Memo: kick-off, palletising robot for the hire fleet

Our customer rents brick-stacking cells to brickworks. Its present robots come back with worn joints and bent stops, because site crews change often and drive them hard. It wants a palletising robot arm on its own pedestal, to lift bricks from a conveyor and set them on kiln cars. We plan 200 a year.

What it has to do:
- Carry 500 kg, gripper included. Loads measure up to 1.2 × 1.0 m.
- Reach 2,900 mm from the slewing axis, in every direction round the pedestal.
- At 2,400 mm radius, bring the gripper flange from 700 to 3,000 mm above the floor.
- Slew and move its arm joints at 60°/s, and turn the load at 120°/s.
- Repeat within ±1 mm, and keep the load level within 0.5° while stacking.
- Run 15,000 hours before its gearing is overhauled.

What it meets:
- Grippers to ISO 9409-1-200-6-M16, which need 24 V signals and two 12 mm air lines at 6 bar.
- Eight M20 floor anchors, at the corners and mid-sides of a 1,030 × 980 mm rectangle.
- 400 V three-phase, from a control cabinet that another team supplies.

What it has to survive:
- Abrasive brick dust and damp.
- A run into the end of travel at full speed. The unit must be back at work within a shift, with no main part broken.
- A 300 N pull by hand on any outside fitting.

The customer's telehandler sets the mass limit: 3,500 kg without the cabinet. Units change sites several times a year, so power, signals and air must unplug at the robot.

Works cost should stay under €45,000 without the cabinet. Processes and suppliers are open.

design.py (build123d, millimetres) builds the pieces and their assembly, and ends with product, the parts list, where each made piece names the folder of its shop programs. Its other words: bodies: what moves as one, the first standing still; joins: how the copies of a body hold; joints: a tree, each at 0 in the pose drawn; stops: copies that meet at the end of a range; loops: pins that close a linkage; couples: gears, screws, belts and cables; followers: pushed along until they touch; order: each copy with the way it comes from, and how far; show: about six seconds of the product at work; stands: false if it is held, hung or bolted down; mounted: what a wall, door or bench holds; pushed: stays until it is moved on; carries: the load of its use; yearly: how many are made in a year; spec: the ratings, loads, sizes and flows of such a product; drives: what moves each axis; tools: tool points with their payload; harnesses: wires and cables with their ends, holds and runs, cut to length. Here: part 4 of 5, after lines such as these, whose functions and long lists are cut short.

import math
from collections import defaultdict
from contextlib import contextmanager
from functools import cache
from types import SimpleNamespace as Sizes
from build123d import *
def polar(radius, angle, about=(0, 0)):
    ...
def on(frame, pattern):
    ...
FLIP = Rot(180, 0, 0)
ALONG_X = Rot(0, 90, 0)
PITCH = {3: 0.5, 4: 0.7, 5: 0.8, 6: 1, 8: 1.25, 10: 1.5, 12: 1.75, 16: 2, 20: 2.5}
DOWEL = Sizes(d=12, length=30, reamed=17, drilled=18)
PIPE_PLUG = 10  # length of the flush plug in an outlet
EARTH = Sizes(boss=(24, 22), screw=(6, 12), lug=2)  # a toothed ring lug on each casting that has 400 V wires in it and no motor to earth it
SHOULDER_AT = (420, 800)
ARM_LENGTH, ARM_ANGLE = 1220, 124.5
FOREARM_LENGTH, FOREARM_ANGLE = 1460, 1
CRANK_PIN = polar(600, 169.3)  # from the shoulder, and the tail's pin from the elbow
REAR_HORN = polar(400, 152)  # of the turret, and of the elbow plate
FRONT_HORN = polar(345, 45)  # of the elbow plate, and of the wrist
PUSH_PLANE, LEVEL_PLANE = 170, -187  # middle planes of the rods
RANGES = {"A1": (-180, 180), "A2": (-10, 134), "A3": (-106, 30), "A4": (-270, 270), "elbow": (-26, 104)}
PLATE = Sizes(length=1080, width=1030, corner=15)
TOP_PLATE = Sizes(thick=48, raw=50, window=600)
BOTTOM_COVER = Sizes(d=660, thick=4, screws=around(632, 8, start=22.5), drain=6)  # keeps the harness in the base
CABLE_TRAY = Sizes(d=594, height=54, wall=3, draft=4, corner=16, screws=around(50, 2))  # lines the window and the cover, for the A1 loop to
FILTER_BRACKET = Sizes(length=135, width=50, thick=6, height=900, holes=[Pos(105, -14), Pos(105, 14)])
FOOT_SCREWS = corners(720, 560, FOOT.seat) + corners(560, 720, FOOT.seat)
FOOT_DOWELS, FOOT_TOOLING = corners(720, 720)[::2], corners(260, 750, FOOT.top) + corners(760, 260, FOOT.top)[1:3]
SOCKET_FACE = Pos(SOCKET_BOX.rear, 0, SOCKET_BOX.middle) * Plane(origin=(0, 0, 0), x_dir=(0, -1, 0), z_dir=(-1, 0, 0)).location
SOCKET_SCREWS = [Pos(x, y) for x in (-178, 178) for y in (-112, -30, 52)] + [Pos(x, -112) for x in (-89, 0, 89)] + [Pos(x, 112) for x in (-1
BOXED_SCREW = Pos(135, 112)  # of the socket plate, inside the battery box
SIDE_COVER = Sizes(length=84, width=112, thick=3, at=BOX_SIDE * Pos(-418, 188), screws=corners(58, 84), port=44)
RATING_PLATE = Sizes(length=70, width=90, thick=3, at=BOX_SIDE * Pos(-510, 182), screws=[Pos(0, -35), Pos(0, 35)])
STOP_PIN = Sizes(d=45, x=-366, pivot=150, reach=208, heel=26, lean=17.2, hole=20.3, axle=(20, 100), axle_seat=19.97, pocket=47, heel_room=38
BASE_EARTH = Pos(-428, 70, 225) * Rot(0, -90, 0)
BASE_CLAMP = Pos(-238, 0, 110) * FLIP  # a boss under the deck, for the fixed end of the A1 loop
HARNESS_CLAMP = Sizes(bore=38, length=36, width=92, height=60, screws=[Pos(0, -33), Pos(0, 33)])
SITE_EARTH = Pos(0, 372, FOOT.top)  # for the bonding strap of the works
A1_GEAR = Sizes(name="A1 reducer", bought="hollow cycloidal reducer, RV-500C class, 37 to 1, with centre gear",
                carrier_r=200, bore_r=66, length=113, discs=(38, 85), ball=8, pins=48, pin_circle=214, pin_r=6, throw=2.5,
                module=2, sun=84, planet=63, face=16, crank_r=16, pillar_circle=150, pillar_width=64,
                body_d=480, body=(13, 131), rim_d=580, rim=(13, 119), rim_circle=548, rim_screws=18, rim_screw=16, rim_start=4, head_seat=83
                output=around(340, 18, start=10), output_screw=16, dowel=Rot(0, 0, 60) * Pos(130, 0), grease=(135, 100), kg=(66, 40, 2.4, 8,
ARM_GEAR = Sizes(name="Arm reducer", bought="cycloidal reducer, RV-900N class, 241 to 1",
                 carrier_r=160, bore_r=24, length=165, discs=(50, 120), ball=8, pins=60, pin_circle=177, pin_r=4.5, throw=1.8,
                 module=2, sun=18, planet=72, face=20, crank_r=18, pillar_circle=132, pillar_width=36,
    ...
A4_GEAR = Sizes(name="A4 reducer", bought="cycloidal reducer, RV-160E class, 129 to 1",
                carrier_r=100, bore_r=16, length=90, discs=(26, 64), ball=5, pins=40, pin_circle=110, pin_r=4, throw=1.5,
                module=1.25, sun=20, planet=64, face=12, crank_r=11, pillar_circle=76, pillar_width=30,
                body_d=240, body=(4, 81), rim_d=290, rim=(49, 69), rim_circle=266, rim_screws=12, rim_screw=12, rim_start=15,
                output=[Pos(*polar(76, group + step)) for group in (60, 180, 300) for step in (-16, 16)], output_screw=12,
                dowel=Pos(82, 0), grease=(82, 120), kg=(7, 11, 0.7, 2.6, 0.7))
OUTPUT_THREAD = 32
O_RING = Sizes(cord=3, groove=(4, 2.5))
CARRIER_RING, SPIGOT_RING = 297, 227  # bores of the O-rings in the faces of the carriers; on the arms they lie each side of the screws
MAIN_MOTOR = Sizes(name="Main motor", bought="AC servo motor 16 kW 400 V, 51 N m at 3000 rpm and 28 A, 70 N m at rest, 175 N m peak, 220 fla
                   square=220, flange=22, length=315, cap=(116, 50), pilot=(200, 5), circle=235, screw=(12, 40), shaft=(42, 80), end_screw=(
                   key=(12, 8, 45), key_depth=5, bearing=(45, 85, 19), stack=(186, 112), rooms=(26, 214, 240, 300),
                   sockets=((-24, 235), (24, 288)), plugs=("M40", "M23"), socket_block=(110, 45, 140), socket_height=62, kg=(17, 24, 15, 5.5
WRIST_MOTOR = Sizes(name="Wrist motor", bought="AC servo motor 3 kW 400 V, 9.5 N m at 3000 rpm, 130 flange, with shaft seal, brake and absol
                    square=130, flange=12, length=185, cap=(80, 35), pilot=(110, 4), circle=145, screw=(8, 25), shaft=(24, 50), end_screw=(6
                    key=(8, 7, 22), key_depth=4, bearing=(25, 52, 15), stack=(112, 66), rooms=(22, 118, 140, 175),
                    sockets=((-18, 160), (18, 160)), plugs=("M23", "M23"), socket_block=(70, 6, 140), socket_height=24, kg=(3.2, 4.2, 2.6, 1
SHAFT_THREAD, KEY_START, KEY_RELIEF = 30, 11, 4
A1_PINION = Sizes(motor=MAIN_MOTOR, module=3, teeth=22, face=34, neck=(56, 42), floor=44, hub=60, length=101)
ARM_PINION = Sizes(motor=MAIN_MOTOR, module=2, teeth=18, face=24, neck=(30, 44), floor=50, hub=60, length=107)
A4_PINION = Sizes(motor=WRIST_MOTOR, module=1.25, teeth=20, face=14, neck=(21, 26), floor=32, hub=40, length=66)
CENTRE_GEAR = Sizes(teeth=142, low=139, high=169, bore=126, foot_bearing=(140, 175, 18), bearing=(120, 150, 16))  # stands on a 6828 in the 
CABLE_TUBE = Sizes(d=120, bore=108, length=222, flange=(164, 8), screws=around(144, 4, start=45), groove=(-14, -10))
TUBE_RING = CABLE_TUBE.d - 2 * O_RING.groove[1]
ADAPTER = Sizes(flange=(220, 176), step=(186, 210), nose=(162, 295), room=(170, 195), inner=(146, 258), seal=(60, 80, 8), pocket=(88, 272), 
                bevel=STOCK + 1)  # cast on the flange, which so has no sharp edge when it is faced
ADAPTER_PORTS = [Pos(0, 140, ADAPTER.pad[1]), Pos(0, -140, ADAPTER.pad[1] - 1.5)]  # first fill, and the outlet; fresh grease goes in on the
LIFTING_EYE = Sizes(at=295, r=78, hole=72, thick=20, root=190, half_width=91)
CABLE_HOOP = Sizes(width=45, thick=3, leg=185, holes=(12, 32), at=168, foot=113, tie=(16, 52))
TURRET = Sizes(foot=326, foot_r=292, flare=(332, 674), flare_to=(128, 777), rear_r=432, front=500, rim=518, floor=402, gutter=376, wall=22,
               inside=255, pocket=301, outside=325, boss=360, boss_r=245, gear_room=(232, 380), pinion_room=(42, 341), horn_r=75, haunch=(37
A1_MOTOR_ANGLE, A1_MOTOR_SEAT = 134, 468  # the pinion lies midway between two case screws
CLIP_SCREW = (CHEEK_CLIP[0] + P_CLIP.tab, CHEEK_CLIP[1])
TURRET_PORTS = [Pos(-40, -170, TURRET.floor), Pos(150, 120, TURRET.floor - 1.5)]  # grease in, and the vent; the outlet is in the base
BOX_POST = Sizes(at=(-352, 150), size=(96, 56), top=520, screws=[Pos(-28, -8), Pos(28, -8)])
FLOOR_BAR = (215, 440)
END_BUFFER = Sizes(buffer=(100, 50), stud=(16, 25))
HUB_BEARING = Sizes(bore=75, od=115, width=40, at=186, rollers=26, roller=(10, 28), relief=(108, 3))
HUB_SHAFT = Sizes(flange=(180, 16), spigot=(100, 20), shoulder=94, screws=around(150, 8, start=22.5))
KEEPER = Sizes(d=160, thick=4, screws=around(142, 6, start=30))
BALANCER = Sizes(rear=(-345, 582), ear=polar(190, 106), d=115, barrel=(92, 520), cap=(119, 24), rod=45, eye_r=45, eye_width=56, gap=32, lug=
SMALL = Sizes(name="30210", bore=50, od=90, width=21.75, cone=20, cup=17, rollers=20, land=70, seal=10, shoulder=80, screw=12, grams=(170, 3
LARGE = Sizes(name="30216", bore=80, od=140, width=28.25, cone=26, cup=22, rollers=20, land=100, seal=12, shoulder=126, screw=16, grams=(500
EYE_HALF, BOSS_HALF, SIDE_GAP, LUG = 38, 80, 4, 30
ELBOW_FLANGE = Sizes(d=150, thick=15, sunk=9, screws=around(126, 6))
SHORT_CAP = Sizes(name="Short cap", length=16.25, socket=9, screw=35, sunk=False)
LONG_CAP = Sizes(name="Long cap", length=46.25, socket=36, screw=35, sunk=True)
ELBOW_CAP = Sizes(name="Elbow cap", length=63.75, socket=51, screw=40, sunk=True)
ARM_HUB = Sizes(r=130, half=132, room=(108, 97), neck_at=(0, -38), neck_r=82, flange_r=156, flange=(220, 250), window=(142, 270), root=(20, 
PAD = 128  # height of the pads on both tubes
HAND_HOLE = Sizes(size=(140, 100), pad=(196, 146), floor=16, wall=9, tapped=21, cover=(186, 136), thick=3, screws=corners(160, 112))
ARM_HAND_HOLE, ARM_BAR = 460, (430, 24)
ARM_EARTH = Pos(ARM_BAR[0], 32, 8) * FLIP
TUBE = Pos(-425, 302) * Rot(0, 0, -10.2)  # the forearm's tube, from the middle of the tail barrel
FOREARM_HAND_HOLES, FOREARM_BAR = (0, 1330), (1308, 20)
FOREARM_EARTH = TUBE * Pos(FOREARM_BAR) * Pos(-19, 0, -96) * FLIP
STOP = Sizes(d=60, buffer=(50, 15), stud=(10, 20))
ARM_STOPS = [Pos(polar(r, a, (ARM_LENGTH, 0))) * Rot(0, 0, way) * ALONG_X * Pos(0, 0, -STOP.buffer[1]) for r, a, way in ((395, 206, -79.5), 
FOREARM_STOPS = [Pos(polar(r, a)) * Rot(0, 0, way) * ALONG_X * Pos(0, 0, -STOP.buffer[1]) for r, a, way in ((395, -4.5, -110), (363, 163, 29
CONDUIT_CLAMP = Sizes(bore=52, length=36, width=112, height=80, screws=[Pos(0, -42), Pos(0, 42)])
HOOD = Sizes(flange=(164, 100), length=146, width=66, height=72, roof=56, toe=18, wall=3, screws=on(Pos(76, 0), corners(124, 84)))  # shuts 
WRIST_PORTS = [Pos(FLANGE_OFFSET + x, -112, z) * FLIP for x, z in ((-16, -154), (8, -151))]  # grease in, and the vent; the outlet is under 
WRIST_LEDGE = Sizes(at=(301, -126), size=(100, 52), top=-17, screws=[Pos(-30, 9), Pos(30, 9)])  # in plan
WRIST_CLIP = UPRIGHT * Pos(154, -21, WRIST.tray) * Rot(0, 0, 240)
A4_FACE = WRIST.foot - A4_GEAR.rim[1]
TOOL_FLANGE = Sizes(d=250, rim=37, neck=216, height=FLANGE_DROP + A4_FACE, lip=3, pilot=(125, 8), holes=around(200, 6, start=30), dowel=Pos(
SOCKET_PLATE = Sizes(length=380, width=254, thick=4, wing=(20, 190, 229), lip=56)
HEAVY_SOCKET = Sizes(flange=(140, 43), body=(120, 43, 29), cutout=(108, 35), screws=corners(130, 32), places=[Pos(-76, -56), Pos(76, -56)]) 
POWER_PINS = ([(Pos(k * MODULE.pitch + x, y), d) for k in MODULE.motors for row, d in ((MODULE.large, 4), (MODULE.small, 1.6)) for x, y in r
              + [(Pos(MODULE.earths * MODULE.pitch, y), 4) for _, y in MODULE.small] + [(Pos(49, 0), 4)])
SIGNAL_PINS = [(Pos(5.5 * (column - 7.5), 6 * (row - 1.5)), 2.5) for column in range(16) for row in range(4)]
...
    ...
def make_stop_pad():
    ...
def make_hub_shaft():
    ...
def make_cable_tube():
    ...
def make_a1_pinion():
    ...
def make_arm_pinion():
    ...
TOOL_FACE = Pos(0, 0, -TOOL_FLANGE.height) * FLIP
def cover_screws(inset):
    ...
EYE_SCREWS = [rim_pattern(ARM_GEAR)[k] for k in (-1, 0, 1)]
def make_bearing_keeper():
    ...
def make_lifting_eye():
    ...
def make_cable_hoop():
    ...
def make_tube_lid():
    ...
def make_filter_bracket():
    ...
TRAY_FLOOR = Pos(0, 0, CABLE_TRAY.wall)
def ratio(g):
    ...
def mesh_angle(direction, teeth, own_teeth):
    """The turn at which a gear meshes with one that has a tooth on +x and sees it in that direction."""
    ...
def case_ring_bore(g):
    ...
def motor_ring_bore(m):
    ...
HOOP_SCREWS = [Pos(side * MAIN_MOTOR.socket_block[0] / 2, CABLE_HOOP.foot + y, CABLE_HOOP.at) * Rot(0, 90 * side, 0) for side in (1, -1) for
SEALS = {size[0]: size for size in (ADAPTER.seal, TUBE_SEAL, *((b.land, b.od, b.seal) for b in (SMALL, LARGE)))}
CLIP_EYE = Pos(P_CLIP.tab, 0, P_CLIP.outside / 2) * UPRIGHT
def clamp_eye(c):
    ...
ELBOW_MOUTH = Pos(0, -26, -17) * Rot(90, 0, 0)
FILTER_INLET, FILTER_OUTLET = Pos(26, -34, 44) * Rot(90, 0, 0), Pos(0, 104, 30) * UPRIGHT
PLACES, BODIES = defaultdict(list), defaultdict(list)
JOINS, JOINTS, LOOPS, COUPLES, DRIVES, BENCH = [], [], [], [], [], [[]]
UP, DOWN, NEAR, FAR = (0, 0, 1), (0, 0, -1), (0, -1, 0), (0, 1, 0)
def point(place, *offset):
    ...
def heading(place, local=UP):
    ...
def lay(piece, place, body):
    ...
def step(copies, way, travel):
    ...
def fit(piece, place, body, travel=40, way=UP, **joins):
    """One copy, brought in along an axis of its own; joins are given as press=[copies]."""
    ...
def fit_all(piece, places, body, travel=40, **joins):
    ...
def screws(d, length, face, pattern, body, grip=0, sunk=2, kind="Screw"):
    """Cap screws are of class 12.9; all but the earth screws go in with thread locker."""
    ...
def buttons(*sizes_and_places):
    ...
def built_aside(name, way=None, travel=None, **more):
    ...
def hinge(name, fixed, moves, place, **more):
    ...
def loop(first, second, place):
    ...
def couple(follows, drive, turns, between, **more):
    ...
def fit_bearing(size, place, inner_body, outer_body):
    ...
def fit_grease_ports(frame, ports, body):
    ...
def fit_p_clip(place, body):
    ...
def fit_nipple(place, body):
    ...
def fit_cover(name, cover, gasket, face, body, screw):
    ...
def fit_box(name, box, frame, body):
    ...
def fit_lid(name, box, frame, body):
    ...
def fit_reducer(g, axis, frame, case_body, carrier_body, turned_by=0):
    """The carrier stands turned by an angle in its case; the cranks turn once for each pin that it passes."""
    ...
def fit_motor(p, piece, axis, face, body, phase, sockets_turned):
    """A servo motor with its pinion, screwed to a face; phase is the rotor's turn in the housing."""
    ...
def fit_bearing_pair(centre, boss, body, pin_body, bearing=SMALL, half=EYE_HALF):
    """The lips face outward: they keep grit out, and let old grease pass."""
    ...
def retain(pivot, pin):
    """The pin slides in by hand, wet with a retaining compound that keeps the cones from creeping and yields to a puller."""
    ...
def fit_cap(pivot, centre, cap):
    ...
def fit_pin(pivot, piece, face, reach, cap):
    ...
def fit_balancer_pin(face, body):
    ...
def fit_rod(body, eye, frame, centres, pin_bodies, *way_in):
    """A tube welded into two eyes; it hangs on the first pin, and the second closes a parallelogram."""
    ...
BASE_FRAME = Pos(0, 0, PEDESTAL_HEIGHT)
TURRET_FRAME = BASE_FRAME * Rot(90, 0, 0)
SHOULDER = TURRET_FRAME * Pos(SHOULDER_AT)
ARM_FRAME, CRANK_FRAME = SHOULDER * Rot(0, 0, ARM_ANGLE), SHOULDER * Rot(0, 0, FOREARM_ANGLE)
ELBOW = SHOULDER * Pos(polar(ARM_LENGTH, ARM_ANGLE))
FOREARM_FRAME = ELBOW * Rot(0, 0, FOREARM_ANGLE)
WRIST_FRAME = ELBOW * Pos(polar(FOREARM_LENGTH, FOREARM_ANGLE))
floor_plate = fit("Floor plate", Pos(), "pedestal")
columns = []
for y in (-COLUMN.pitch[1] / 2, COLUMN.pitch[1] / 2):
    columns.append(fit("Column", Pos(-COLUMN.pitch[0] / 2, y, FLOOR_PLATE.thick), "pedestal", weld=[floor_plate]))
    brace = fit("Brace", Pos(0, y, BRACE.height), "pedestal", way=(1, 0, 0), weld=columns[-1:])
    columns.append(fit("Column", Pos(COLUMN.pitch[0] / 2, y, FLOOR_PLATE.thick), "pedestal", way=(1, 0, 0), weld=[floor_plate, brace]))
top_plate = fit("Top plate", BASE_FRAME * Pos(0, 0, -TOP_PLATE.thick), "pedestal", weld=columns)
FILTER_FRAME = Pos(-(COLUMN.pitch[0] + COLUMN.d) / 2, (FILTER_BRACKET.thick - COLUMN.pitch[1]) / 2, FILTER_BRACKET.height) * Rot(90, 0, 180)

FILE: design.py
REGULATOR = FILTER_FRAME * Pos(FILTER_BRACKET.holes[0].position.X, 0, FILTER_BRACKET.thick) * Rot(0, 0, 180)
fit("Filter bracket", FILTER_FRAME, "pedestal", way=(1, 0, 0), weld=columns[:1])
fit("Filter regulator", REGULATOR, "pedestal")
buttons(6, 16, FILTER_FRAME * FLIP, FILTER_BRACKET.holes, "pedestal")
fit_all("Dowel", on(BASE_FRAME * Pos(0, 0, -DOWEL.length / 2), FOOT_DOWELS), "pedestal", press=[top_plate])
base = fit("Base", BASE_FRAME, "pedestal")
screws(20, 70, BASE_FRAME, FOOT_SCREWS, "pedestal")
A1_FRAME = BASE_FRAME * BASE_SEAT
fit("Seal 120", A1_FRAME * Pos(0, 0, -TUBE_SEAL[2] - 1), "pedestal", press=[base])
fit("Diamond pin", A1_FRAME * A1_GEAR.dowel * FLIP, "pedestal", way=DOWN, press=[base])
fit("Pipe plug", BASE_FRAME * BASE_OUTLET * Pos(0, 0, -1), "pedestal", 14)
screws(10, 16, BASE_FRAME * SITE_EARTH, [Pos()], "pedestal", EARTH.lug)
STOP_PIVOT = BASE_FRAME * Pos(STOP_PIN.x, 0, STOP_PIN.pivot)
stop_pads = [fit("Stop pad", BASE_FRAME * pad_place(side), "pedestal", 130, (0, 1, 0), glue=[base]) for side in (1, -1)]
stop_pin = fit("Stop pin", STOP_PIVOT * Rot(-STOP_PIN.lean, 0, 0), "stop pin", 190)

fit("Stop axle", BASE_FRAME * STOP_AXLE * Pos(0, 0, -STOP_PIN.axle[1]), "pedestal", STOP_PIN.axle[1] + 2, press=[base])
hinge("A1 stop", "pedestal", "stop pin", STOP_PIVOT * ALONG_X, range=(0, 2 * STOP_PIN.lean))

# ---- A1: the carrier stands on the base, and the case turns with the turret
with built_aside("turret", UP, 100):
    turret = fit("Turret", TURRET_FRAME, "turret")
    with built_aside("A1 gearing", DOWN, 100):
        a1_reducer = fit_reducer(A1_GEAR, "A1", A1_FRAME, "turret", "pedestal")
        fit("Carrier O-ring", A1_FRAME * Pos(0, 0, O_RING.groove[1] / 2), "pedestal", way=DOWN)
        rings = fit_bearing("6824", A1_FRAME * Pos(0, 0, CENTRE_GEAR.high - CENTRE_GEAR.bearing[2]), "turret", "A1 centre gear")
        JOINS.append([rings[1], a1_reducer.gear, "press"])
    screws(16, 60, A1_FRAME, [place * FLIP for place in rim_pattern(A1_GEAR, A1_GEAR.head_seat)], "turret")
screws(16, 55, BASE_FRAME * BASE_DECK, A1_GEAR.output, "pedestal")
hinge("A1", "pedestal", "turret", A1_FRAME * Pos(0, 0, A1_GEAR.length / 2), range=RANGES["A1"])
TUBE_FRAME = TURRET_FRAME * TURRET_TUBE_SEAT
LID_FRAME = TUBE_FRAME * Pos(0, 0, CABLE_TUBE.flange[1])
ENTRY_FACE = LID_FRAME * Pos(0, 0, TUBE_LID.thick)
with built_aside("cable tube", UP, CABLE_TUBE.length):
    fit("Cable tube", TUBE_FRAME, "turret")
    fit("Tube O-ring", TUBE_FRAME * Pos(0, 0, sum(CABLE_TUBE.groove) / 2), "turret", CABLE_TUBE.length, DOWN)
fit("Tube lid", LID_FRAME, "turret")
screws(6, 20, ENTRY_FACE, CABLE_TUBE.screws, "turret")
entry_frame = fit("Entry frame", ENTRY_FACE, "turret")
screws(6, 25, ENTRY_FACE, ENTRY_FRAME.screws, "turret", ENTRY_FRAME.height)
fit_grease_ports(BASE_FRAME, TURRET_PORTS, "turret")
A1_MOTOR = BASE_FRAME * A1_MOTOR_FACE * Rot(0, 0, -90)
motors = {"A1": fit_motor(A1_PINION, "A1 pinion", "A1", A1_MOTOR, "turret", 90 + mesh_angle(A1_MOTOR_ANGLE, CENTRE_GEAR.teeth, A1_PINION.teeth), (68, 68))}
hinge("A1 centre gear", "turret", "A1 centre gear", A1_FRAME * Pos(0, 0, CENTRE_GEAR.low))
couple("A1 centre gear", "A1", -ratio(A1_GEAR), [a1_reducer.gear, a1_reducer.cranks[0]], unit=True)
couple("A1 rotor", "A1 centre gear", -CENTRE_GEAR.teeth / A1_PINION.teeth, [motors["A1"].pinion, a1_reducer.gear])
MOTOR_CLIP = A1_MOTOR * HOOP_SCREWS[1] * Rot(0, 0, 90)
motor_clip = fit_p_clip(MOTOR_CLIP, "turret")


# ---- A3 and A2: lower arm, balancer and crank hang between the cheeks as one, while the reducers are slid in from outside
def fit_arm_drive(axis, body, frame, angle, front):
    with built_aside(f"{axis} gearing", heading(frame), 150):
        reducer = fit_reducer(ARM_GEAR, axis, frame, "turret", body, angle)
        fit("Diamond pin", frame * Rot(0, 0, angle) * ARM_GEAR.dowel, body, way=DOWN, press=[reducer.carrier])
        for ring in ("Carrier O-ring", "Spigot O-ring"):
            fit(ring, frame * Pos(0, 0, O_RING.groove[1] / 2), body, way=DOWN)
    head_seat = frame * Rot(0, 0, angle) * Pos(0, 0, ARM_GEAR.head_seat)
    screws(16, 160, head_seat, ARM_GEAR.output, body)  # 130 kN each on the hard carrier: their friction bears 31 kN m
    adapter = fit("Motor adapter", frame, "turret", 60)
    fit("Seal 60", frame * ADAPTER_SEAL * Pos(0, 0, -1) * FLIP, "turret", way=DOWN, press=[adapter])
    rim = frame * Rot(0, 0, front) * Pos(0, 0, ADAPTER.flange[1])
    screws(12, 90, rim, rim_pattern(ARM_GEAR)[2:-1], "turret")
    fit("Lifting eye", rim, "turret")
    screws(12, 110, rim, EYE_SCREWS, "turret", LIFTING_EYE.thick)
    fit_grease_ports(frame, ADAPTER_PORTS, "turret")
    motor = motors[axis] = fit_motor(ARM_PINION, "Arm pinion", axis, frame * ADAPTER_NOSE, "turret", ratio(ARM_GEAR) * angle, (90, 180 - front))
    couple(f"{axis} rotor", axis, ratio(ARM_GEAR), [motor.pinion, reducer.cranks[0]], planet=True)
    hoop = frame * ADAPTER_NOSE * Pos(-MAIN_MOTOR.socket_block[0] / 2 - CABLE_HOOP.thick, CABLE_HOOP.foot + CABLE_HOOP.leg, CABLE_HOOP.at) * ALONG_X
    motor.hoop = fit("Cable hoop", hoop, "turret", 60, (0, 1, 0))
    for pair in (HOOP_SCREWS[:2], HOOP_SCREWS[2:]):
        buttons(6, 12, frame * ADAPTER_NOSE, pair, "turret", CABLE_HOOP.thick)
    motor.clip_frame = TURRET_FRAME * both_sides(CLIP_SCREW, TURRET.outside)[axis == "A2"] * Rot(0, 0, 180)
    motor.clip = fit_p_clip(motor.clip_frame, "turret")


EAR_AT = (Pos(SHOULDER_AT) * Rot(0, 0, ARM_ANGLE) * Pos(BALANCER.ear)).position
BALANCER_LEAN = Rot(0, 0, math.degrees(math.atan2(EAR_AT.Y - BALANCER.rear[1], EAR_AT.X - BALANCER.rear[0])))
BARREL_FRAME, PISTON_FRAME = TURRET_FRAME * Pos(BALANCER.rear) * BALANCER_LEAN, TURRET_FRAME * Pos(EAR_AT) * BALANCER_LEAN
for place in TURRET_BUFFERS:
    fit("End buffer", TURRET_FRAME * place, "turret")
with built_aside("shoulder", UP, 600):
    lower_arm = fit("Lower arm", ARM_FRAME, "lower arm")
    fit_nipple(ARM_FRAME * ARM_NIPPLE, "lower arm")
    arm_buffers = [fit("Stop buffer", ARM_FRAME * place, "lower arm") for place in ARM_STOPS]
    step([lay("Balancer barrel", BARREL_FRAME, "balancer barrel"), lay("Balancer rod", PISTON_FRAME, "balancer rod")], heading(BARREL_FRAME, (-1, 0, 0)), 150)
    fit_balancer_pin(ARM_FRAME * ARM_EAR_FACE, "lower arm")
    hub_shaft = fit("Hub shaft", ARM_FRAME * ARM_DATUM, "lower arm")
    screws(12, 35, ARM_FRAME * ARM_DATUM, HUB_SHAFT.screws, "lower arm", HUB_SHAFT.flange[1])
    with built_aside("crank", NEAR, 150):
        crank, place = fit("Crank", CRANK_FRAME, "crank"), CRANK_FRAME * Pos(0, 0, HUB_BEARING.at)
        fit_nipple(CRANK_FRAME * CRANK_NIPPLE, "crank")
        rings = [lay("Hub bearing inner", place, "lower arm"), lay("Hub bearing outer", place, "crank")]
        step(rings, FAR, 100)
        JOINS += [[rings[1], crank, "press"], [rings[0], hub_shaft, "glue"]]  # the shaft slides in wet with retaining compound, as the pins do
        fit("Bearing keeper", CRANK_FRAME * CRANK_SEAT, "crank", 60)
        buttons(6, 16, CRANK_FRAME * CRANK_SEAT, KEEPER.screws, "crank", KEEPER.thick)
fit_balancer_pin(TURRET_FRAME * TURRET_FORK_FACE, "turret")
fit_arm_drive("A3", "crank", SHOULDER * CRANK_FLANGE, FOREARM_ANGLE, 0)
fit_arm_drive("A2", "lower arm", SHOULDER * ARM_FLANGE * Rot(0, 0, 180), 180 - ARM_ANGLE, 180)
hinge("A2", "turret", "lower arm", SHOULDER * FLIP, range=RANGES["A2"], after={"A3": -20})
hinge("A3", "turret", "crank", SHOULDER * CRANK_FLANGE, range=RANGES["A3"], after={"A2": 83})
hinge("balancer hinge", "turret", "balancer barrel", BARREL_FRAME)
JOINTS.append({"name": "balancer stroke", "type": "slide", "on": "balancer barrel", "moves": "balancer rod", "at": point(BARREL_FRAME, 400, 0),
               "axis": heading(BARREL_FRAME, (1, 0, 0)), "range": BALANCER.stroke})
loop("balancer rod", "lower arm", PISTON_FRAME)

# ---- Elbow
with built_aside("forearm", heading(ARM_FRAME, (1, 0, 0)), 300):
    forearm = fit("Forearm", FOREARM_FRAME, "forearm")
    elbow_pivot = fit_bearing_pair(FOREARM_FRAME, forearm, "forearm", "lower arm", LARGE, BOSS_HALF)
    wrist_pivot = fit_bearing_pair(WRIST_FRAME, forearm, "forearm", "wrist", SMALL, BOSS_HALF)
    for place, _ in FOREARM_NIPPLES:
        fit_nipple(FOREARM_FRAME * place, "forearm")
    forearm_buffers = [fit("Stop buffer", FOREARM_FRAME * place, "forearm") for place in FOREARM_STOPS]
    fit_cover("Hand hole", HAND_HOLE, GASKET, hand_hole_face(FOREARM_FRAME * TUBE * Pos(FOREARM_HAND_HOLES[0], 0)), "forearm", 16)
elbow_shaft = fit("Elbow shaft", ARM_FRAME * ARM_ELBOW_FACE, "lower arm", 260)
retain(elbow_pivot, elbow_shaft)
screws(8, 20, ARM_FRAME * ARM_ELBOW_FACE, ELBOW_FLANGE.screws, "lower arm", ELBOW_FLANGE.thick - ELBOW_FLANGE.sunk)
fit_cap(elbow_pivot, ELBOW * FLIP, ELBOW_CAP)
hinge("elbow", "lower arm", "forearm", ELBOW, range=RANGES["elbow"])

# ---- The parallelogram that lifts the forearm, and the two that keep the wrist level
PUSH_FRAME = CRANK_FRAME * Pos(*CRANK_PIN, PUSH_PLANE) * Rot(0, 0, ARM_ANGLE - FOREARM_ANGLE)
PLATE_HUB = ELBOW * Pos(0, 0, LEVEL_PLANE)
LOWER_ROD = SHOULDER * Pos(*REAR_HORN, LEVEL_PLANE) * Rot(0, 0, ARM_ANGLE)
UPPER_ROD = PLATE_HUB * Pos(FRONT_HORN) * Rot(0, 0, FOREARM_ANGLE)
push_eyes = fit_rod("push rod", "Push rod eye", PUSH_FRAME, ARM_LENGTH, ("crank", "forearm"), heading(PUSH_FRAME, (*polar(1, 30), 0)), 300)
for eye, frame in zip(push_eyes, (CRANK_FRAME, FOREARM_FRAME)):
    fit_pin(eye, "Fork pin", frame * TAIL_FACE, ROD_REACH, LONG_CAP)
hinge("plate hub", "lower arm", "elbow plate", PLATE_HUB)
with built_aside("levelling links", FAR, 250, turn={"at": point(PLATE_HUB), "axis": NEAR, "angle": -12}):
    hub_pivot = fit_bearing_pair(PLATE_HUB, fit("Elbow plate", ELBOW, "elbow plate"), "elbow plate", "lower arm")
    fit_nipple(ELBOW * PLATE_NIPPLE, "elbow plate")
    lower_eyes = fit_rod("lower rod", "Level rod eye", LOWER_ROD, ARM_LENGTH, ("turret", "elbow plate"), NEAR, 40)
    upper_eyes = fit_rod("upper rod", "Level rod eye", UPPER_ROD, FOREARM_LENGTH, ("elbow plate", "wrist"), NEAR, 40)
    for eye, face in zip((lower_eyes[1], upper_eyes[0]), PLATE_HORN_FACES):
        fit_pin(eye, "Plate pin", ELBOW * face, HORN_REACH, SHORT_CAP)
retain(hub_pivot, elbow_shaft)
fit_cap(hub_pivot, PLATE_HUB, LONG_CAP)
fit_pin(lower_eyes[0], "Turret pin", TURRET_FRAME * TURRET_HORN_FACE, TURRET_REACH, SHORT_CAP)

# ---- Wrist and A4
A4_FRAME = WRIST_FRAME * A4_AXIS * Pos(0, 0, A4_FACE)
A4_OUTLET = Pos(polar(*A4_GEAR.grease)) * FLIP
with built_aside("wrist", (1, 0, 0), 200):
    fit("Wrist housing", WRIST_FRAME, "wrist")
    fit_grease_ports(WRIST_FRAME, WRIST_PORTS, "wrist")
    wrist_clip = fit_p_clip(WRIST_FRAME * WRIST_CLIP, "wrist")
    hinge("wrist", "forearm", "wrist", WRIST_FRAME)
    hinge("A4", "wrist", "tool flange", A4_FRAME * Pos(0, 0, A4_GEAR.length / 2), range=RANGES["A4"])
    with built_aside("A4 gearing", DOWN, 60):
        reducer = fit_reducer(A4_GEAR, "A4", A4_FRAME, "wrist", "tool flange")
        fit("Diamond pin", A4_FRAME * A4_GEAR.dowel, "tool flange", way=DOWN, press=[reducer.carrier])
        fit("Pipe plug", A4_FRAME * A4_OUTLET, "tool flange", 14)
    screws(12, 40, A4_FRAME * Pos(0, 0, A4_GEAR.rim[0]) * FLIP, rim_pattern(A4_GEAR), "wrist")
    tool_flange = fit("Tool flange", A4_FRAME, "tool flange", way=DOWN)
    screws(12, 45, A4_FRAME * TOOL_FACE, A4_GEAR.output, "tool flange", -TOOL_FLANGE.height / 2)
    motors["A4"] = fit_motor(A4_PINION, "A4 pinion", "A4", WRIST_FRAME * WRIST_MOTOR_FACE * Rot(0, 0, 180), "wrist", 180, (90, 90))
    couple("A4 rotor", "A4", ratio(A4_GEAR), [motors["A4"].pinion, reducer.cranks[0]], planet=True)
fit_pin(wrist_pivot, "Wrist shaft", WRIST_FRAME * WRIST_EAR_FACE, WRIST_REACH, LONG_CAP)
fit_pin(upper_eyes[1], "Rod pin", WRIST_FRAME * WRIST_HORN_FACE, ROD_REACH, SHORT_CAP)

# ---- Boxes, earth screws and clamps; the harness is laid after these
BRACKET_FRAME = TURRET_FRAME * Pos(*TERMINAL_BOX_AT, -BOX_BRACKET.back)
BOX_FRAME = BRACKET_FRAME * Pos(0, 0, BOX_BRACKET.thick)
BOX_ENTRY = BOX_FRAME * Pos(TERMINAL_BOX.length / 2, *TERMINAL_BOX.entry) * ALONG_X
BOARD_FRAME = BOX_FRAME * BOARD.at * Pos(0, 0, BOARD.post[1])
fit("Box bracket", BRACKET_FRAME, "turret", way=(0, 1, 0))
screws(10, 25, TURRET_FRAME * TURRET_POST, BOX_POST.screws, "turret", BOX_BRACKET.thick)
with built_aside("terminal box", UP, 400):
    terminal_box = fit_box("Terminal", TERMINAL_BOX, BOX_FRAME, "turret")
    fit_all("Standoff", on(BOX_FRAME * BOARD.at, BOARD.posts), "turret", press=[terminal_box])
    board = fit("Encoder board", BOARD_FRAME, "turret", TERMINAL_BOX.depth)
    screws(3, 6, BOARD_FRAME, BOARD.posts, "turret", BOARD.thick)
    grommet = fit("Terminal grommet", BOX_ENTRY, "turret", 12)
buttons(4, 8, BOX_FRAME, TERMINAL_BOX.screws, "turret", TERMINAL_BOX.thick, TERMINAL_BOX.depth)
WRIST_PANEL = WRIST_FRAME * Pos(0, 0, WRIST_BOX.back + WRIST_BOX.thick)
fit("Wrist bracket", WRIST_FRAME * Pos(0, 0, WRIST_BOX.back), "wrist")
screws(8, 20, WRIST_FRAME * WRIST_LEDGE_FACE, WRIST_LEDGE.screws, "wrist", WRIST_BOX.thick)
air_elbows = [fit("Air elbow", WRIST_FRAME * Pos(0, 0, WRIST_BOX.back) * place, "wrist", 30, DOWN) for place in AIR_ELBOWS]
fit_all("Bulkhead nut", [WRIST_PANEL * place * Rot(0, 0, 30) for place in AIR_ELBOWS], "wrist")
tool_terminals = fit("Tool terminals", WRIST_PANEL * TOOL_TERMINALS.at, "wrist")
buttons(4, 8, WRIST_PANEL * TOOL_TERMINALS.at, TOOL_TERMINALS.screws, "wrist", 4)
EARTH_FACES = {"pedestal": BASE_FRAME * BASE_EARTH, "lower arm": ARM_FRAME * ARM_EARTH, "forearm": FOREARM_FRAME * FOREARM_EARTH}
earth_screws = {body: buttons(*EARTH.screw, face, [Pos()], body, EARTH.lug, PAD + 30)[0] for body, face in EARTH_FACES.items()}
harness_clamp = fit("Harness clamp", BASE_FRAME * BASE_CLAMP, "pedestal", 200)
screws(8, 60, BASE_FRAME * BASE_CLAMP, HARNESS_CLAMP.screws, "pedestal", HARNESS_CLAMP.height - 12, 140)
clamps = {}
for body, frame in (("lower arm", ARM_FRAME * ARM_CLAMP), ("forearm", FOREARM_FRAME * FOREARM_CLAMP)):
    clamps[body] = fit("Conduit clamp", frame, body), frame * clamp_eye(CONDUIT_CLAMP)
    last_before_wiring = screws(8, 80, frame, CONDUIT_CLAMP.screws, body, CONDUIT_CLAMP.height - 12)[-1]

# ---- The crimped contacts are clipped into the inserts from behind, and the socket plate is shut; the covers go on last
PANEL_BACK = BASE_FRAME * SOCKET_FACE * Pos(0, 0, THICK_GASKET.squeezed)
PANEL = PANEL_BACK * Pos(0, 0, SOCKET_PLATE.thick)
BATTERY_FRAME = PANEL * BATTERY_BOX.at * BATTERY.at * Pos(0, 0, BATTERY_BOX.thick)
fit("Socket gasket", BASE_FRAME * SOCKET_FACE, "pedestal", glue=[base])
with built_aside("socket plate", heading(PANEL), 60):
    fit("Socket plate", PANEL_BACK, "pedestal")
    for use, place in zip(("Power", "Signal"), on(PANEL, HEAVY_SOCKET.places)):
        step([lay(f"{use} {part}", place, "pedestal") for part in ("socket housing", "insert")], heading(PANEL), 30)
        buttons(4, 8, place, HEAVY_SOCKET.screws, "pedestal", 4)
    bulkheads = fit_all("Air bulkhead", on(PANEL, BULKHEAD.places), "pedestal")
    fit_all("Bulkhead nut", [PANEL_BACK * place * FLIP for place in BULKHEAD.places], "pedestal")
    fit_box("Battery", BATTERY_BOX, PANEL * BATTERY_BOX.at, "pedestal")
    fit("Battery grommet", PANEL * BATTERY_BOX.at * Pos(*BATTERY_BOX.lead, BATTERY_BOX.thick), "pedestal", 12)
    buttons(4, 6, PANEL * BATTERY_BOX.at, BATTERY_BOX.screws, "pedestal", BATTERY_BOX.thick)
    battery = fit("Battery", BATTERY_FRAME, "pedestal", BATTERY_BOX.depth)
    buttons(4, 8, BATTERY_FRAME, BATTERY.screws, "pedestal", 2)
buttons(6, 20, PANEL, SOCKET_SCREWS, "pedestal")
plate_shut, = buttons(6, 20, PANEL, [BOXED_SCREW], "pedestal", BATTERY_BOX.thick, BATTERY_BOX.depth)
UNDERSIDE = BASE_FRAME * Pos(0, 0, -TOP_PLATE.thick) * FLIP
# Cover and tray pass between the columns aslant, and are swung up like a trapdoor
with built_aside("bottom cover", turn={"at": point(UNDERSIDE, BOTTOM_COVER.d / 2, 0), "axis": NEAR, "angle": 52}, path=[[-120, 0, -60], [0, -PLATE.width, 0]]):
    fit("Bottom cover", UNDERSIDE, "pedestal")
    fit("Cable tray", UNDERSIDE * FLIP, "pedestal")
    buttons(4, 8, UNDERSIDE * FLIP * TRAY_FLOOR, CABLE_TRAY.screws, "pedestal")
for place in BOTTOM_COVER.screws:
    buttons(6, 12, UNDERSIDE, [place], "pedestal", BOTTOM_COVER.thick)
fit_cover("Hand hole", HAND_HOLE, GASKET, hand_hole_face(ARM_FRAME * Pos(ARM_HAND_HOLE, 0)), "lower arm", 16)
fit_cover("Hand hole", HAND_HOLE, GASKET, hand_hole_face(FOREARM_FRAME * TUBE * Pos(FOREARM_HAND_HOLES[1], 0)), "forearm", 16)
for body, frame in (("lower arm", ARM_FRAME * ARM_HOOD), ("forearm", FOREARM_FRAME * FOREARM_HOOD)):
    fit("Slot hood", frame, body, HOOD.height)
    buttons(4, 10, frame, HOOD.screws, body, HOOD.wall)
fit("Wrist cover", WRIST_PANEL * WRIST_BOX.at, "wrist")
for place in cover_screws(0.28):
    buttons(4, 10, WRIST_PANEL, [place], "wrist")
fit_lid("Terminal", TERMINAL_BOX, BOX_FRAME, "turret")
fit_lid("Battery", BATTERY_BOX, PANEL * BATTERY_BOX.at, "pedestal")
fit_cover("Side", SIDE_COVER, THICK_GASKET, BASE_FRAME * SIDE_COVER.at, "pedestal", 20)
fit("Rating plate", BASE_FRAME * RATING_PLATE.at, "pedestal")
buttons(4, 8, BASE_FRAME * RATING_PLATE.at, RATING_PLATE.screws, "pedestal", RATING_PLATE.thick)


# ======== Wiring; the controller stands in a cabinet of its own, with the servo amplifiers and the stop circuit
# X1: four amplifiers, 400 V, each with its earth and a brake pair (24 V 1.2 A, off at a stop). From X1 through A1 they run as loose fine-stranded
#     cores, which bear 750 degrees of twist a metre; from the entry frame on, as sheathed and screened servo cables.
#     Without end, and for 3 s: A1 15 and 36 A on 4 mm2; A2 and A3 28 and 65 A on 10 mm2; A4 6 and 18 A on 1.5 mm2.
#     The frame's leading earth contact goes to base, lower arm and forearm.
# X2: 24 V to the encoder board, which makes 5.1 V of it and fuses that for each encoder: A4, the furthest, gets 4.9 V or more. One twisted pair for
#     each encoder; 24 V, fused at 1 A, with four signals to the tool terminals. Each screen runs from its plug's shell through the board to a contact of X2.
# Battery: 3.6 V to the encoder board. Air: two lines to the wrist, and one that purges the base of brick dust;
#     their three feed hoses end at the floor, from where they go on to the works' air supply.
def end(copy, by, place, **more):
    return {"on": copy, "by": by, "at": point(place), "out": heading(place), "row": heading(place, (1, 0, 0)), **more}


def hold(how, copy, place):
    return {how: copy, "at": point(place), "along": heading(place)}


def contacts(insert, place, pins, numbers, **rating):
    """Crimp contacts."""
    back = PANEL * place * Pos(0, 0, -14)
    return end(insert, "ferrule", back * FLIP, pins={str(n): point(back * pins[n - 1][0]) for n in numbers}, **rating)


def signal_cable(start, stop, nets, first_pin=1, amps=0.3):
    """Twisted pairs; the screen's drain wire takes the pin after the last core."""
    cores = [*zip(nets, ("brown", "white", "green", "yellow", "pink", "grey"), [amps] * 6), ("SCREEN", "black", 0)]
    return {"kind": f"{len(nets) // 2}x2x0.25 screened twisted-pair robot cable", "d": 3 + len(nets) / 2, "from": start, "to": stop,
            "cores": [[net, str(first_pin + k), str(1 + k), *core] for k, (net, *core) in enumerate(cores)]}


def covered(cover, *via):
    return {"via": via, "cover": cover}


def hose(colour, start, stop):
    return {"kind": f"{colour} PU hose", "d": BULKHEAD.hose, "from": start, "to": stop}


FOREARM_TUBE, ON_FINGER = FOREARM_FRAME * TUBE, Pos(30, 0) * ALONG_X
ENDS = {
    "x1": contacts("Power insert-1", HEAVY_SOCKET.places[0], POWER_PINS, range(1, len(POWER_PINS) + 1), amps=40, mm2=10),
    "x2": contacts("Signal insert-1", HEAVY_SOCKET.places[1], SIGNAL_PINS, range(21, 45), amps=10, mm2=2.5),
    "battery": end(battery, "JST XA 3", BATTERY_FRAME * Pos(BATTERY_BOX.lead[0], -BATTERY.size[1] / 2, 25) * Rot(90, 0, 0)),
    "tool": end(tool_terminals, "ferrule", WRIST_PANEL * TOOL_TERMINALS.at * Pos(0, -TOOL_TERMINALS.size[1] / 2, 12) * Rot(90, 0, 0), pitch=5.08),
    "sheath ends": {"by": "strip", "body": "turret", "at": point(ENTRY_FACE, 0, 0, -16), "along": UP},
    **{f"j{k}": {"board": board, "ref": f"J{k}", "keyed": "label"} for k in range(1, 8)},
}
HOLDS = {  # a thin bundle is taped up to the size of its clip
    # clamped from below once the socket plate is shut; until then the coil pays out, and the plate lies 400 off its face
    "base": hold("by", harness_clamp, BASE_FRAME * BASE_CLAMP * clamp_eye(HARNESS_CLAMP)) | {"after": plate_shut},
    "entry": hold("by", entry_frame, ENTRY_FACE * Pos(0, 0, ENTRY_FRAME.height / 2)),
    "motor clip": hold("by", motor_clip, MOTOR_CLIP * CLIP_EYE),
    "box": hold("by", grommet, BOX_ENTRY),
    "floor": hold("tie", turret, TURRET_FRAME * Pos(FLOOR_BAR) * Pos(0, 21.5) * ALONG_X),
    "arm": hold("tie", lower_arm, ARM_FRAME * Pos(ARM_BAR[0], 0, ARM_BAR[1] - 23) * ON_FINGER),
    "arm clamp": hold("by", *clamps["lower arm"]),
    "forearm clamp": hold("by", *clamps["forearm"]),
    "forearm": hold("tie", forearm, FOREARM_TUBE * Pos(FOREARM_BAR) * Pos(0, -23) * ON_FINGER),
    "wrist": hold("by", wrist_clip, WRIST_FRAME * WRIST_CLIP * CLIP_EYE),
}
# The A1 loop, greased and unbound: a turn that glides in the tray, then a sweep up the cable tube. Half a turn twists it nearly 130 degrees a metre, and bends it on R80 at the least
BASE_COIL = [point(BASE_FRAME, *at) for at in ((-140, -25, 62), (-60, -115, 20), (50, -185, -15), (175, -130, -25), (215, 0, -25), (150, 105, -15), (50, 95, 25), (5, 30, 110), (0, 0, 220))]

ELBOW_LOOP = [point(ELBOW, x, y, 168) for x, y in ((56, -93), (-18, 42), (-31, 131), (8, 228), (98, 287))]
RUNS = [
    covered("ties", "x1", 360, "base"),
    ["x2", 360, "base"],
    ["battery", 510, point(PANEL * BATTERY_BOX.at, *BATTERY_BOX.lead, 10), point(PANEL * BATTERY_BOX.at, *BATTERY_BOX.lead, -30), point(BASE_FRAME, -440, -15, 78), "base"],
    ["base", 1400, *BASE_COIL, "sheath ends", 25, "entry"],
    covered("braid", "entry", 245, "A1 power"),
    ["motor clip", 310, point(BASE_FRAME, 25, 90, 560), "A1 encoder"],
    covered("braid", "entry", 250, "motor clip"),
    covered("conduit 21", "motor clip", 535, point(BASE_FRAME, -10, 108, 790), point(BASE_FRAME, -130, 128, 905), "box"),
    *[["box", length, f"j{k}"] for k, length in enumerate((255, 295, 220, 240, 285, 290, 310), 1)],
    covered("braid", "entry", 285, point(TURRET_FRAME, 30, 495), point(TURRET_FRAME, 110, 490), "floor"),
    covered("braid", "floor", 960, point(TURRET_FRAME, 370, 510), point(TURRET_FRAME, 440, 660), point(SHOULDER), "arm"),
    covered("sleeve", "arm", 545, point(ARM_FRAME, 680, 0, 25), point(ARM_FRAME, 810, 0, 120), "arm clamp"),
    covered("conduit 39", "arm clamp", 865, *ELBOW_LOOP, "forearm clamp"),
    covered("sleeve", "forearm clamp", 640, point(FOREARM_TUBE, 880, 58, 90), point(FOREARM_TUBE, 1080, 15, 10), "forearm"),
    covered("red spiral", "forearm", 930, point(FOREARM_TUBE, 1560, 75), point(FOREARM_TUBE, 1800, -72), point(WRIST_FRAME, -60, -95), point(WRIST_FRAME, 20, -130, 5), "wrist"),
    covered("braid", "wrist", 205, "A4 power"),
    ["wrist", 170, "A4 encoder"],
    ["wrist", 365, point(WRIST_FRAME, 215, 10, 112), point(WRIST_FRAME, 226, 70, 158), point(WRIST_FRAME, 232, 153, 155), "tool"],
]
# Contacts of the usual 8-pole servo power sockets for U, V, W, earth, brake and its return; the screen is clamped in the shell
SERVO_PINS = {"M23": ("1", "4", "3", "2", "A", "B", "shell"), "M40": ("U", "V", "W", "PE", "+", "-", "shell")}
WIRES = []
CABLES = [
    signal_cable("battery", "j7", ("BAT", "GND"), amps=0.01),
    signal_cable("x2", "j1", ("ENC_24V", "GND", "A1_DP", "A1_DN", "A2_DP", "A2_DN"), 21),
    signal_cable("x2", "j2", ("A3_DP", "A3_DN", "A4_DP", "A4_DN"), 29),
    signal_cable("x2", "tool", ("+24V", "0V", "OUT1", "OUT2", "IN1", "IN2"), 37, amps=1),
]
for k, (axis, motor) in enumerate(sorted(motors.items())):
    mm2, d, amps = {"A1": (4, 13.5, 15), "A4": (1.5, 10.5, 6)}.get(axis, (10, 18.5, 28))
    for use, socket, mouth, plug, pins in zip(("power", "encoder"), motor.sockets, motor.mouths, motor.plugs, (8, 12)):
        ENDS[f"{axis} {use}"] = end(socket, f"{plug} {pins}", mouth, keyed="label")
    cores = [(f"{axis}_{phase}", 7 * k + n, mm2, colour, amps) for n, (phase, colour) in enumerate(zip("UVW", ("brown", "black", "grey")), 1)]
    cores += [(f"{axis}_PE", 29 + k, mm2, "green-yellow", 0), (f"{axis}_BRAKE", 7 * k + 4, 0.75, "red", 1.2), (f"{axis}_BRAKE_0V", 7 * k + 5, 0.75, "blue", 1.2),
              (f"{axis}_SCREEN", 7 * k + 6, 1, "white", 0)]
    WIRES += [[net, f"x1.{contact}", f"sheath ends.{contact}", f"{size:g} mm2 flex PTFE 1000 V {colour}", load] for net, contact, size, colour, load in cores]
    CABLES += [{"kind": f"4x{mm2:g}+2x0.75 screened robot cable, PUR, 1000 V", "d": d, "from": "sheath ends", "to": f"{axis} power",
                "cores": [[net, str(contact), pin, f"{colour} {size:g} mm2", load] for pin, (net, contact, size, colour, load) in zip(SERVO_PINS[motor.plugs[0]], cores)]},
               signal_cable(f"j{k + 3}", f"{axis} encoder", (f"{axis}_5V", "GND", f"{axis}_DP", f"{axis}_DN", "BACKUP", "GND"), amps=0.13)]
earthed = f"x1.{len(POWER_PINS)}"
for body, tie, turn, length, size in (("pedestal", "base", 180, 310, 10), ("lower arm", "arm", -20, 70, 1.5), ("forearm", "forearm", 180, 165, 1.5)):
    face, name = EARTH_FACES[body], f"{tie} earth"
    ENDS[name] = {"on": earth_screws[body], "by": "ring M6", "at": point(face), "out": heading(face, (*polar(1, turn), 0)), "row": heading(face)}
    RUNS.append([tie, length, name])
    WIRES.append(["PE", earthed, f"{name}.1", f"{size} mm2 flex green-yellow"])
    earthed = f"{name}.1"
for axis, side, to_hoop in (("A2", -1, 185), ("A3", 1, 165)):
    def way(*points):
        return [point(TURRET_FRAME, x, y, side * z) for x, y, z in points]

    hoop_leg = SHOULDER * Pos(-MAIN_MOTOR.socket_block[0] / 2 - 6.5, CABLE_HOOP.foot + CABLE_HOOP.leg - sum(CABLE_HOOP.tie) / 2, side * (ARM_HUB.flange[1] + ADAPTER.nose[1] + CABLE_HOOP.at))
    HOLDS[f"{axis} clip"] = hold("by", motors[axis].clip, motors[axis].clip_frame * CLIP_EYE)
    HOLDS[f"{axis} hoop"] = hold("tie", motors[axis].hoop, hoop_leg)
    HOLDS[f"{axis} fork"] = {"at": point(motors[axis].mouths[0] * Pos(0, 0, 150)), "along": heading(motors[axis].mouths[0])}
    RUNS += [covered("sleeve", "entry", 600, *way((25, 510, 60), (85, 485, 200), (114, 505, 312)), f"{axis} clip"),
             covered("sleeve", f"{axis} clip", 720, *way((128, 800, 350), (190, 960, 365), (300, 1040, 410)), f"{axis} fork"),
             [f"{axis} fork", 60, f"{axis} power"],
             [f"{axis} fork", to_hoop, f"{axis} hoop", 215, *way((290, 1050, 800)), f"{axis} encoder"]]
HARNESSES = [{"name": "Arm", "after": last_before_wiring, "ends": ENDS, "holds": HOLDS, "runs": RUNS, "wires": WIRES, "cables": CABLES}]
for k, (bulkhead, place, elbow, seat_place) in enumerate(zip(bulkheads, on(PANEL, BULKHEAD.places), air_elbows, PLACES["Air elbow"])):
    ENDS[f"air in {k}"] = end(bulkhead, "fitting", place * FLIP * Pos(0, 0, BULKHEAD.reach + SOCKET_PLATE.thick))
    ENDS[f"air out {k}"] = end(elbow, "fitting", seat_place * ELBOW_MOUTH)
    RUNS += [[f"air in {k}", 410 - 20 * k, "base"], ["wrist", 210 + 10 * k, f"air out {k}"]]
    CABLES.append(hose("red", f"air in {k}", f"air out {k}"))
    x, y, z = point(place, 0, 0, 430 - 60 * k)
    HARNESSES.append({"name": f"Air feed {k + 1}", "cables": [hose("red", "plate", "floor")],
                      "ends": {"plate": end(bulkhead, "fitting", place * Pos(0, 0, BULKHEAD.reach)), "floor": {"by": "open", "at": [x - 30, y, 30], "out": UP}},
                      "runs": [["plate", 1880 - 90 * k, [x + 170, y, z - 130], [x, y, z - 550], "floor"]]})
HARNESSES += [
    {"name": "Purge air", "cables": [hose("black", "regulator", "plate")],
     "ends": {"regulator": end("Filter regulator-1", "fitting", REGULATOR * FILTER_OUTLET), "plate": end(bulkheads[2], "fitting", PANEL * BULKHEAD.places[2] * Pos(0, 0, BULKHEAD.reach))},
     "runs": [["regulator", 770, point(PANEL * BULKHEAD.places[2], 60, -150, 110), "plate"]]},
    {"name": "Shop air", "cables": [hose("blue", "regulator", "floor")],
     "ends": {"regulator": end("Filter regulator-1", "fitting", REGULATOR * FILTER_INLET), "floor": {"by": "open", "at": [-600, -460, 30], "out": UP}},
     "runs": [["regulator", 850, [-560, -430, 480], "floor"]]},
]


# ======== Pieces
CREAM, BLACK, MOTOR_GREY = "#dfe3cd paint", "#1d1e22 paint", "#2f3848 paint"
MADE = {
    ("mild steel S235", CREAM): ("Floor plate", "Column", "Brace", "Top plate", "Filter bracket", "Socket plate", "Bottom cover", "Side cover", "Rating plate", "Hand hole cover"),
    ("mild steel S235", BLACK): ("Tube lid", "Bearing keeper"),
    ("structural steel S355", BLACK): ("Box bracket", "Wrist bracket", "Cable hoop"),
    ("steel DC01", "steel"): ("Pivot shim", "Elbow shim"),
    ("steel DC01", BLACK): ("Terminal box", "Terminal lid"),
    ("steel DC01", "#d4d7d8 paint"): ("Battery box", "Battery lid"),
    ("structural steel S355", CREAM): ("Push rod tube", "Lower rod tube", "Upper rod tube", "Push rod eye", "Level rod eye", "Lifting eye"),
    ("cast iron", CREAM): ("Motor adapter",),
    ("ductile iron", CREAM): ("Base", "Turret", "Lower arm", "Crank", "Forearm", "Elbow plate", "Wrist housing"),
    ("alloy steel 42CrMo4", CREAM): ("Rod pin", "Fork pin", "Plate pin", "Turret pin", "Wrist shaft", "Elbow shaft", "Balancer pin", "Stop pin"),
    ("alloy steel 42CrMo4", "steel"): ("Hub shaft",),
    ("steel C45", CREAM): ("Short cap", "Long cap", "Elbow cap"),
    ("steel C45", "steel"): ("Cable tube",),
    ("steel C45", "nickel"): ("Tool flange",),
    ("case-hardening steel 16MnCr5", "steel"): ("A1 pinion", "Arm pinion", "A4 pinion"),
    ("ABS", "#e9e7ee plastic"): ("Wrist cover",),
    ("foam", "black rubber"): ("Terminal gasket", "Battery gasket", "Socket gasket", "Side gasket", "Hand hole gasket"),
    ("ABS", "#26272b plastic"): ("Slot hood",),
    ("HDPE", "black plastic"): ("Cable tray",),
    ("TPU", "#dcdcc0 plastic"): ("Stop pad",),
    ("FR4", "green plastic"): ("Encoder board",),
}
PIECES = {name: {"folder": name.lower().replace(" ", "_"), "material": material, "finish": finish} for (material, finish), names in MADE.items() for name in names}


def thread(place, d, length, male=False, pitch=None):
    return {"male": male, "d": d, "pitch": pitch or PITCH[d], "from": point(place), "to": point(place, 0, 0, -length)}


def buy(piece, bought, grams=None, finish="steel", material="steel", **more):
    PIECES[piece] = {"bought": bought, **({"finish": finish, "material": material, "grams": grams} if grams else {}), **more}


for g, finish in ((A1_GEAR, CREAM), (ARM_GEAR, CREAM), (A4_GEAR, "blackened steel")):
    for part, kg in zip(("case", "carrier", "bearing", "disc", "crank"), g.kg):
        buy(f"{g.name} {part}", g.bought, 1000 * kg, finish if part == "case" else "steel")
    if g is not ARM_GEAR:
        PIECES[f"{g.name} carrier"]["threads"] = [thread(place * FLIP, g.output_screw, OUTPUT_THREAD) for place in g.output]
    buy(f"{g.name} O-ring", f"ORING {case_ring_bore(g):g}x{O_RING.cord}")
buy("A1 centre gear", A1_GEAR.bought, 30000)
for ring in ("inner", "outer"):
    buy(f"Centre gear bearing {ring}", A1_GEAR.bought, 420)
    buy(f"Bearing 6824 {ring}", "sealed deep groove ball bearing 6824-2RS, {} x {} x {}".format(*CENTRE_GEAR.bearing), 280)
    buy(f"Hub bearing {ring}", f"sealed toroidal roller bearing C 4015-2CS5V, {HUB_BEARING.bore} x {HUB_BEARING.od} x {HUB_BEARING.width}, C 208 kN", 750)
PIECES["A4 reducer carrier"]["threads"].append(thread(A4_OUTLET, 16, PIPE_PLUG + 2, pitch=1.5))
for m in (MAIN_MOTOR, WRIST_MOTOR):
    for (part, finish, material), kg in zip((("housing", MOTOR_GREY, "aluminium"), ("stator", "copper", "steel"), ("rotor", "steel", "steel"),
                                             ("brake", "blackened steel", "steel"), ("encoder", "black plastic", "aluminium")), m.kg):
        buy(f"{m.name} {part}", m.bought, 1000 * kg, finish, material)
    for part in ("bearing inner", "bearing outer", "socket"):
        buy(f"{m.name} {part}", m.bought, round(math.prod(m.bearing) / 320), BLACK if part == "socket" else "steel")
    PIECES[f"{m.name} rotor"]["threads"] = [thread(Pos(0, 0, -m.shaft[1]) * FLIP, m.end_screw[0], SHAFT_THREAD)]
    buy(f"{m.name} key", "parallel key DIN 6885 A {}x{}x{}".format(*m.key), round(math.prod(m.key) * 0.0075))
    buy(f"{m.name} O-ring", f"ORING {motor_ring_bore(m):g}x{O_RING.cord}")
PIECES["Main motor housing"]["threads"] = [thread(place, 6, 12) for place in HOOP_SCREWS]
buy("Main motor power socket", MAIN_MOTOR.bought, 400, BLACK)
for b in (SMALL, LARGE):
    for part, grams in zip(("cup", "cone"), b.grams):
        buy(f"Bearing {b.name} {part}", f"taper roller bearing {b.name}, {b.bore} x {b.od} x {b.width}", grams)
for size in SEALS.values():
    rubber = "FKM" if size == ADAPTER.seal else "NBR"  # the seals on the arm pinions run at motor speed
    buy(f"Seal {size[0]}", "radial shaft seal DIN 3760 AS {}x{}x{} {}, with a dust lip".format(*size, rubber), size[1], "black rubber", f"rubber {rubber}")
for piece, bore in (("Carrier O-ring", CARRIER_RING), ("Spigot O-ring", SPIGOT_RING), ("Tube O-ring", TUBE_RING)):
    buy(piece, f"ORING {bore:g}x{O_RING.cord}")
for name, box, grams in (("Terminal", TERMINAL_BOX, 5), ("Battery", BATTERY_BOX, 2)):
    buy(f"{name} grommet", "rubber grommet for a {0} mm hole, {0} x {1}, 2 mm panel".format(*box.grommet), grams, "black rubber", "rubber", flexible=True)
for name in PLACES:
    kind, _, size = name.rpartition(" ")
    if kind in ("Screw", "Button screw"):
        buy(name, f"{'ISO4762' if kind == 'Screw' else 'ISO7380'} {size}")
for size in ("M12x90", "M12x110", "M16x60", "M12x35"):  # sprayed with the robot
    PIECES[f"Screw {size}"]["finish"] = CREAM
PIECES["Sunk screw M12x35"] = {"bought": "ISO10642 M12x35", "finish": CREAM}
buy("Sunk screw M16x40", "countersunk socket screw M16x40, class 10.9, to ISO 10642", 70, CREAM, threads=[thread(Pos(0, 0, -9), 16, 31, True)])
for part, grams, finish in (("barrel", 22000, BLACK), ("rod", 9000, "chrome")):
    buy(f"Balancer {part}", "hydro-pneumatic counterbalance cylinder, pulling 45 kN, 280 stroke, with sealed bushes in its eyes", grams, finish)
for use, insert, grams in (("Power", "modular male crimp insert 690 V: frame with earth contact, four modules 3 x 40 A + 4 x 10 A, one 4 x 40 A, one blank", 220),
                           ("Signal", "female crimp insert, 64 contacts 10 A 250 V", 110)):
    connector = f"heavy-duty connector, size 24B, IP65 bulkhead housing with {insert}"
    buy(f"{use} socket housing", connector, 160, "grey paint", "aluminium")
    buy(f"{use} insert", connector, grams, "grey plastic", "PC")
buy("Stop axle", "hardened dowel pin {}x{}, to ISO 8734".format(*STOP_PIN.axle), 245)
buy("Dowel", f"ISO2338 {DOWEL.d}x{DOWEL.length}")
buy("Diamond pin", f"hardened diamond locating pin {DOWEL.d} x {DOWEL.length}, round shank m6, relieved head g6", 22)
buy("Standoff", f"STANDOFF M3x{BOARD.post[1]}")
buy("Clinch nut", "CLINCH M4")
buy("Grease nipple", "grease nipple DIN 71412 A M6x1", 3, "zinc steel", threads=[thread(Pos(), 6, 5.5, True)])
buy("Drain plug", "screw plug DIN 908 M16x1.5, with a captive NBR seal", 22, "zinc steel", threads=[thread(Pos(), 16, 12, True, 1.5)])
buy("Pipe plug", "taper screw plug DIN 906 M16x1.5", 12, "zinc steel", threads=[thread(Pos(), 16, PIPE_PLUG, True, 1.5)])
buy("Stop buffer", "polyurethane stop buffer 50 x 15 on a steel plate with M10 stud", 90, "#dcdcc0 plastic", threads=[thread(Pos(), *STOP.stud, True)])
buy("End buffer", "polyurethane stop buffer 100 x 50, 95 Shore A, 2 kJ at 22 mm, on a steel plate with M16 stud", 700, "#dcdcc0 plastic", threads=[thread(Pos(), *END_BUFFER.stud, True)])
buy("P-clip", "rubber-lined P-clip DIN 3016 28 x 15", 25, "zinc steel")
buy("Conduit clamp", "two-part conduit clamp NW 48", 240, "black plastic", "PA6")
buy("Harness clamp", "two-part cable block clamp 38, with an elastomer insert", 170, "black plastic", "PA6")
buy("Entry frame", "two-part cable entry frame with a slit elastomer insert, IP54, strain relief", 120, "black plastic", "PA6")
buy("Air bulkhead", "push-in bulkhead union for 12 mm hose, M20x1", 60, "nickel", "brass", threads=[thread(Pos(), BULKHEAD.d, BULKHEAD.reach + SOCKET_PLATE.thick, True, 1)])
buy("Air elbow", "push-in bulkhead elbow for 12 mm hose, M20x1", 75, "nickel", "brass", threads=[thread(FLIP, BULKHEAD.d, BULKHEAD.reach + WRIST_BOX.thick, True, 1)])
buy("Bulkhead nut", "bulkhead lock nut M20x1", 10, "nickel", "brass", threads=[thread(FLIP, BULKHEAD.d, 6, pitch=1)])
buy("Battery", "encoder back-up battery 3.6 V 38 Ah, two primary lithium D cells with fuse and diodes, in a case", 280, "black plastic", "ABS")
buy("Tool terminals", "terminal block 8-way 24 V 10 A, panel mounting", 45, "green plastic", "PA6")
buy("Filter regulator", "air filter regulator G1/2, 10 bar, with push-in fittings", 620, "light grey paint", "aluminium",
    threads=[thread(Pos(0, place.position.Y) * FLIP, 6, 12) for place in FILTER_BRACKET.holes])


def placed(name, piece):
    return [place * piece for place in PLACES[name]]


if __name__ == "__main__":
    assembly = Compound(children=[
        *placed("Floor plate", make_floor_plate()),  # Floor plate
        *placed("Column", make_column()),  # Column
        *placed("Brace", make_brace()),  # Brace
        *placed("Top plate", make_top_plate()),  # Top plate
        *placed("Filter bracket", make_filter_bracket()),  # Filter bracket
        *placed("Base", make_base()),  # Base
        *placed("Stop pin", make_stop_pin()),  # Stop pin
        *placed("Stop pad", make_stop_pad()),  # Stop pad
        *placed("Turret", make_turret()),  # Turret
        *placed("Cable tube", make_cable_tube()),  # Cable tube
        *placed("Tube lid", make_tube_lid()),  # Tube lid
        *placed("A1 pinion", make_a1_pinion()),  # A1 pinion
        *placed("Lower arm", make_lower_arm()),  # Lower arm
        *placed("Balancer pin", make_balancer_pin()),  # Balancer pin
        *placed("Crank", make_crank()),  # Crank
        *placed("Hub shaft", make_hub_shaft()),  # Hub shaft
        *placed("Bearing keeper", make_bearing_keeper()),  # Bearing keeper
        *placed("Motor adapter", make_motor_adapter()),  # Motor adapter
        *placed("Lifting eye", make_lifting_eye()),  # Lifting eye
        *placed("Arm pinion", make_arm_pinion()),  # Arm pinion
        *placed("Cable hoop", make_cable_hoop()),  # Cable hoop
        *placed("Forearm", make_forearm()),  # Forearm
        *placed("Elbow shaft", make_elbow_shaft()),  # Elbow shaft
        *placed("Elbow shim", make_elbow_shim()),  # Elbow shim
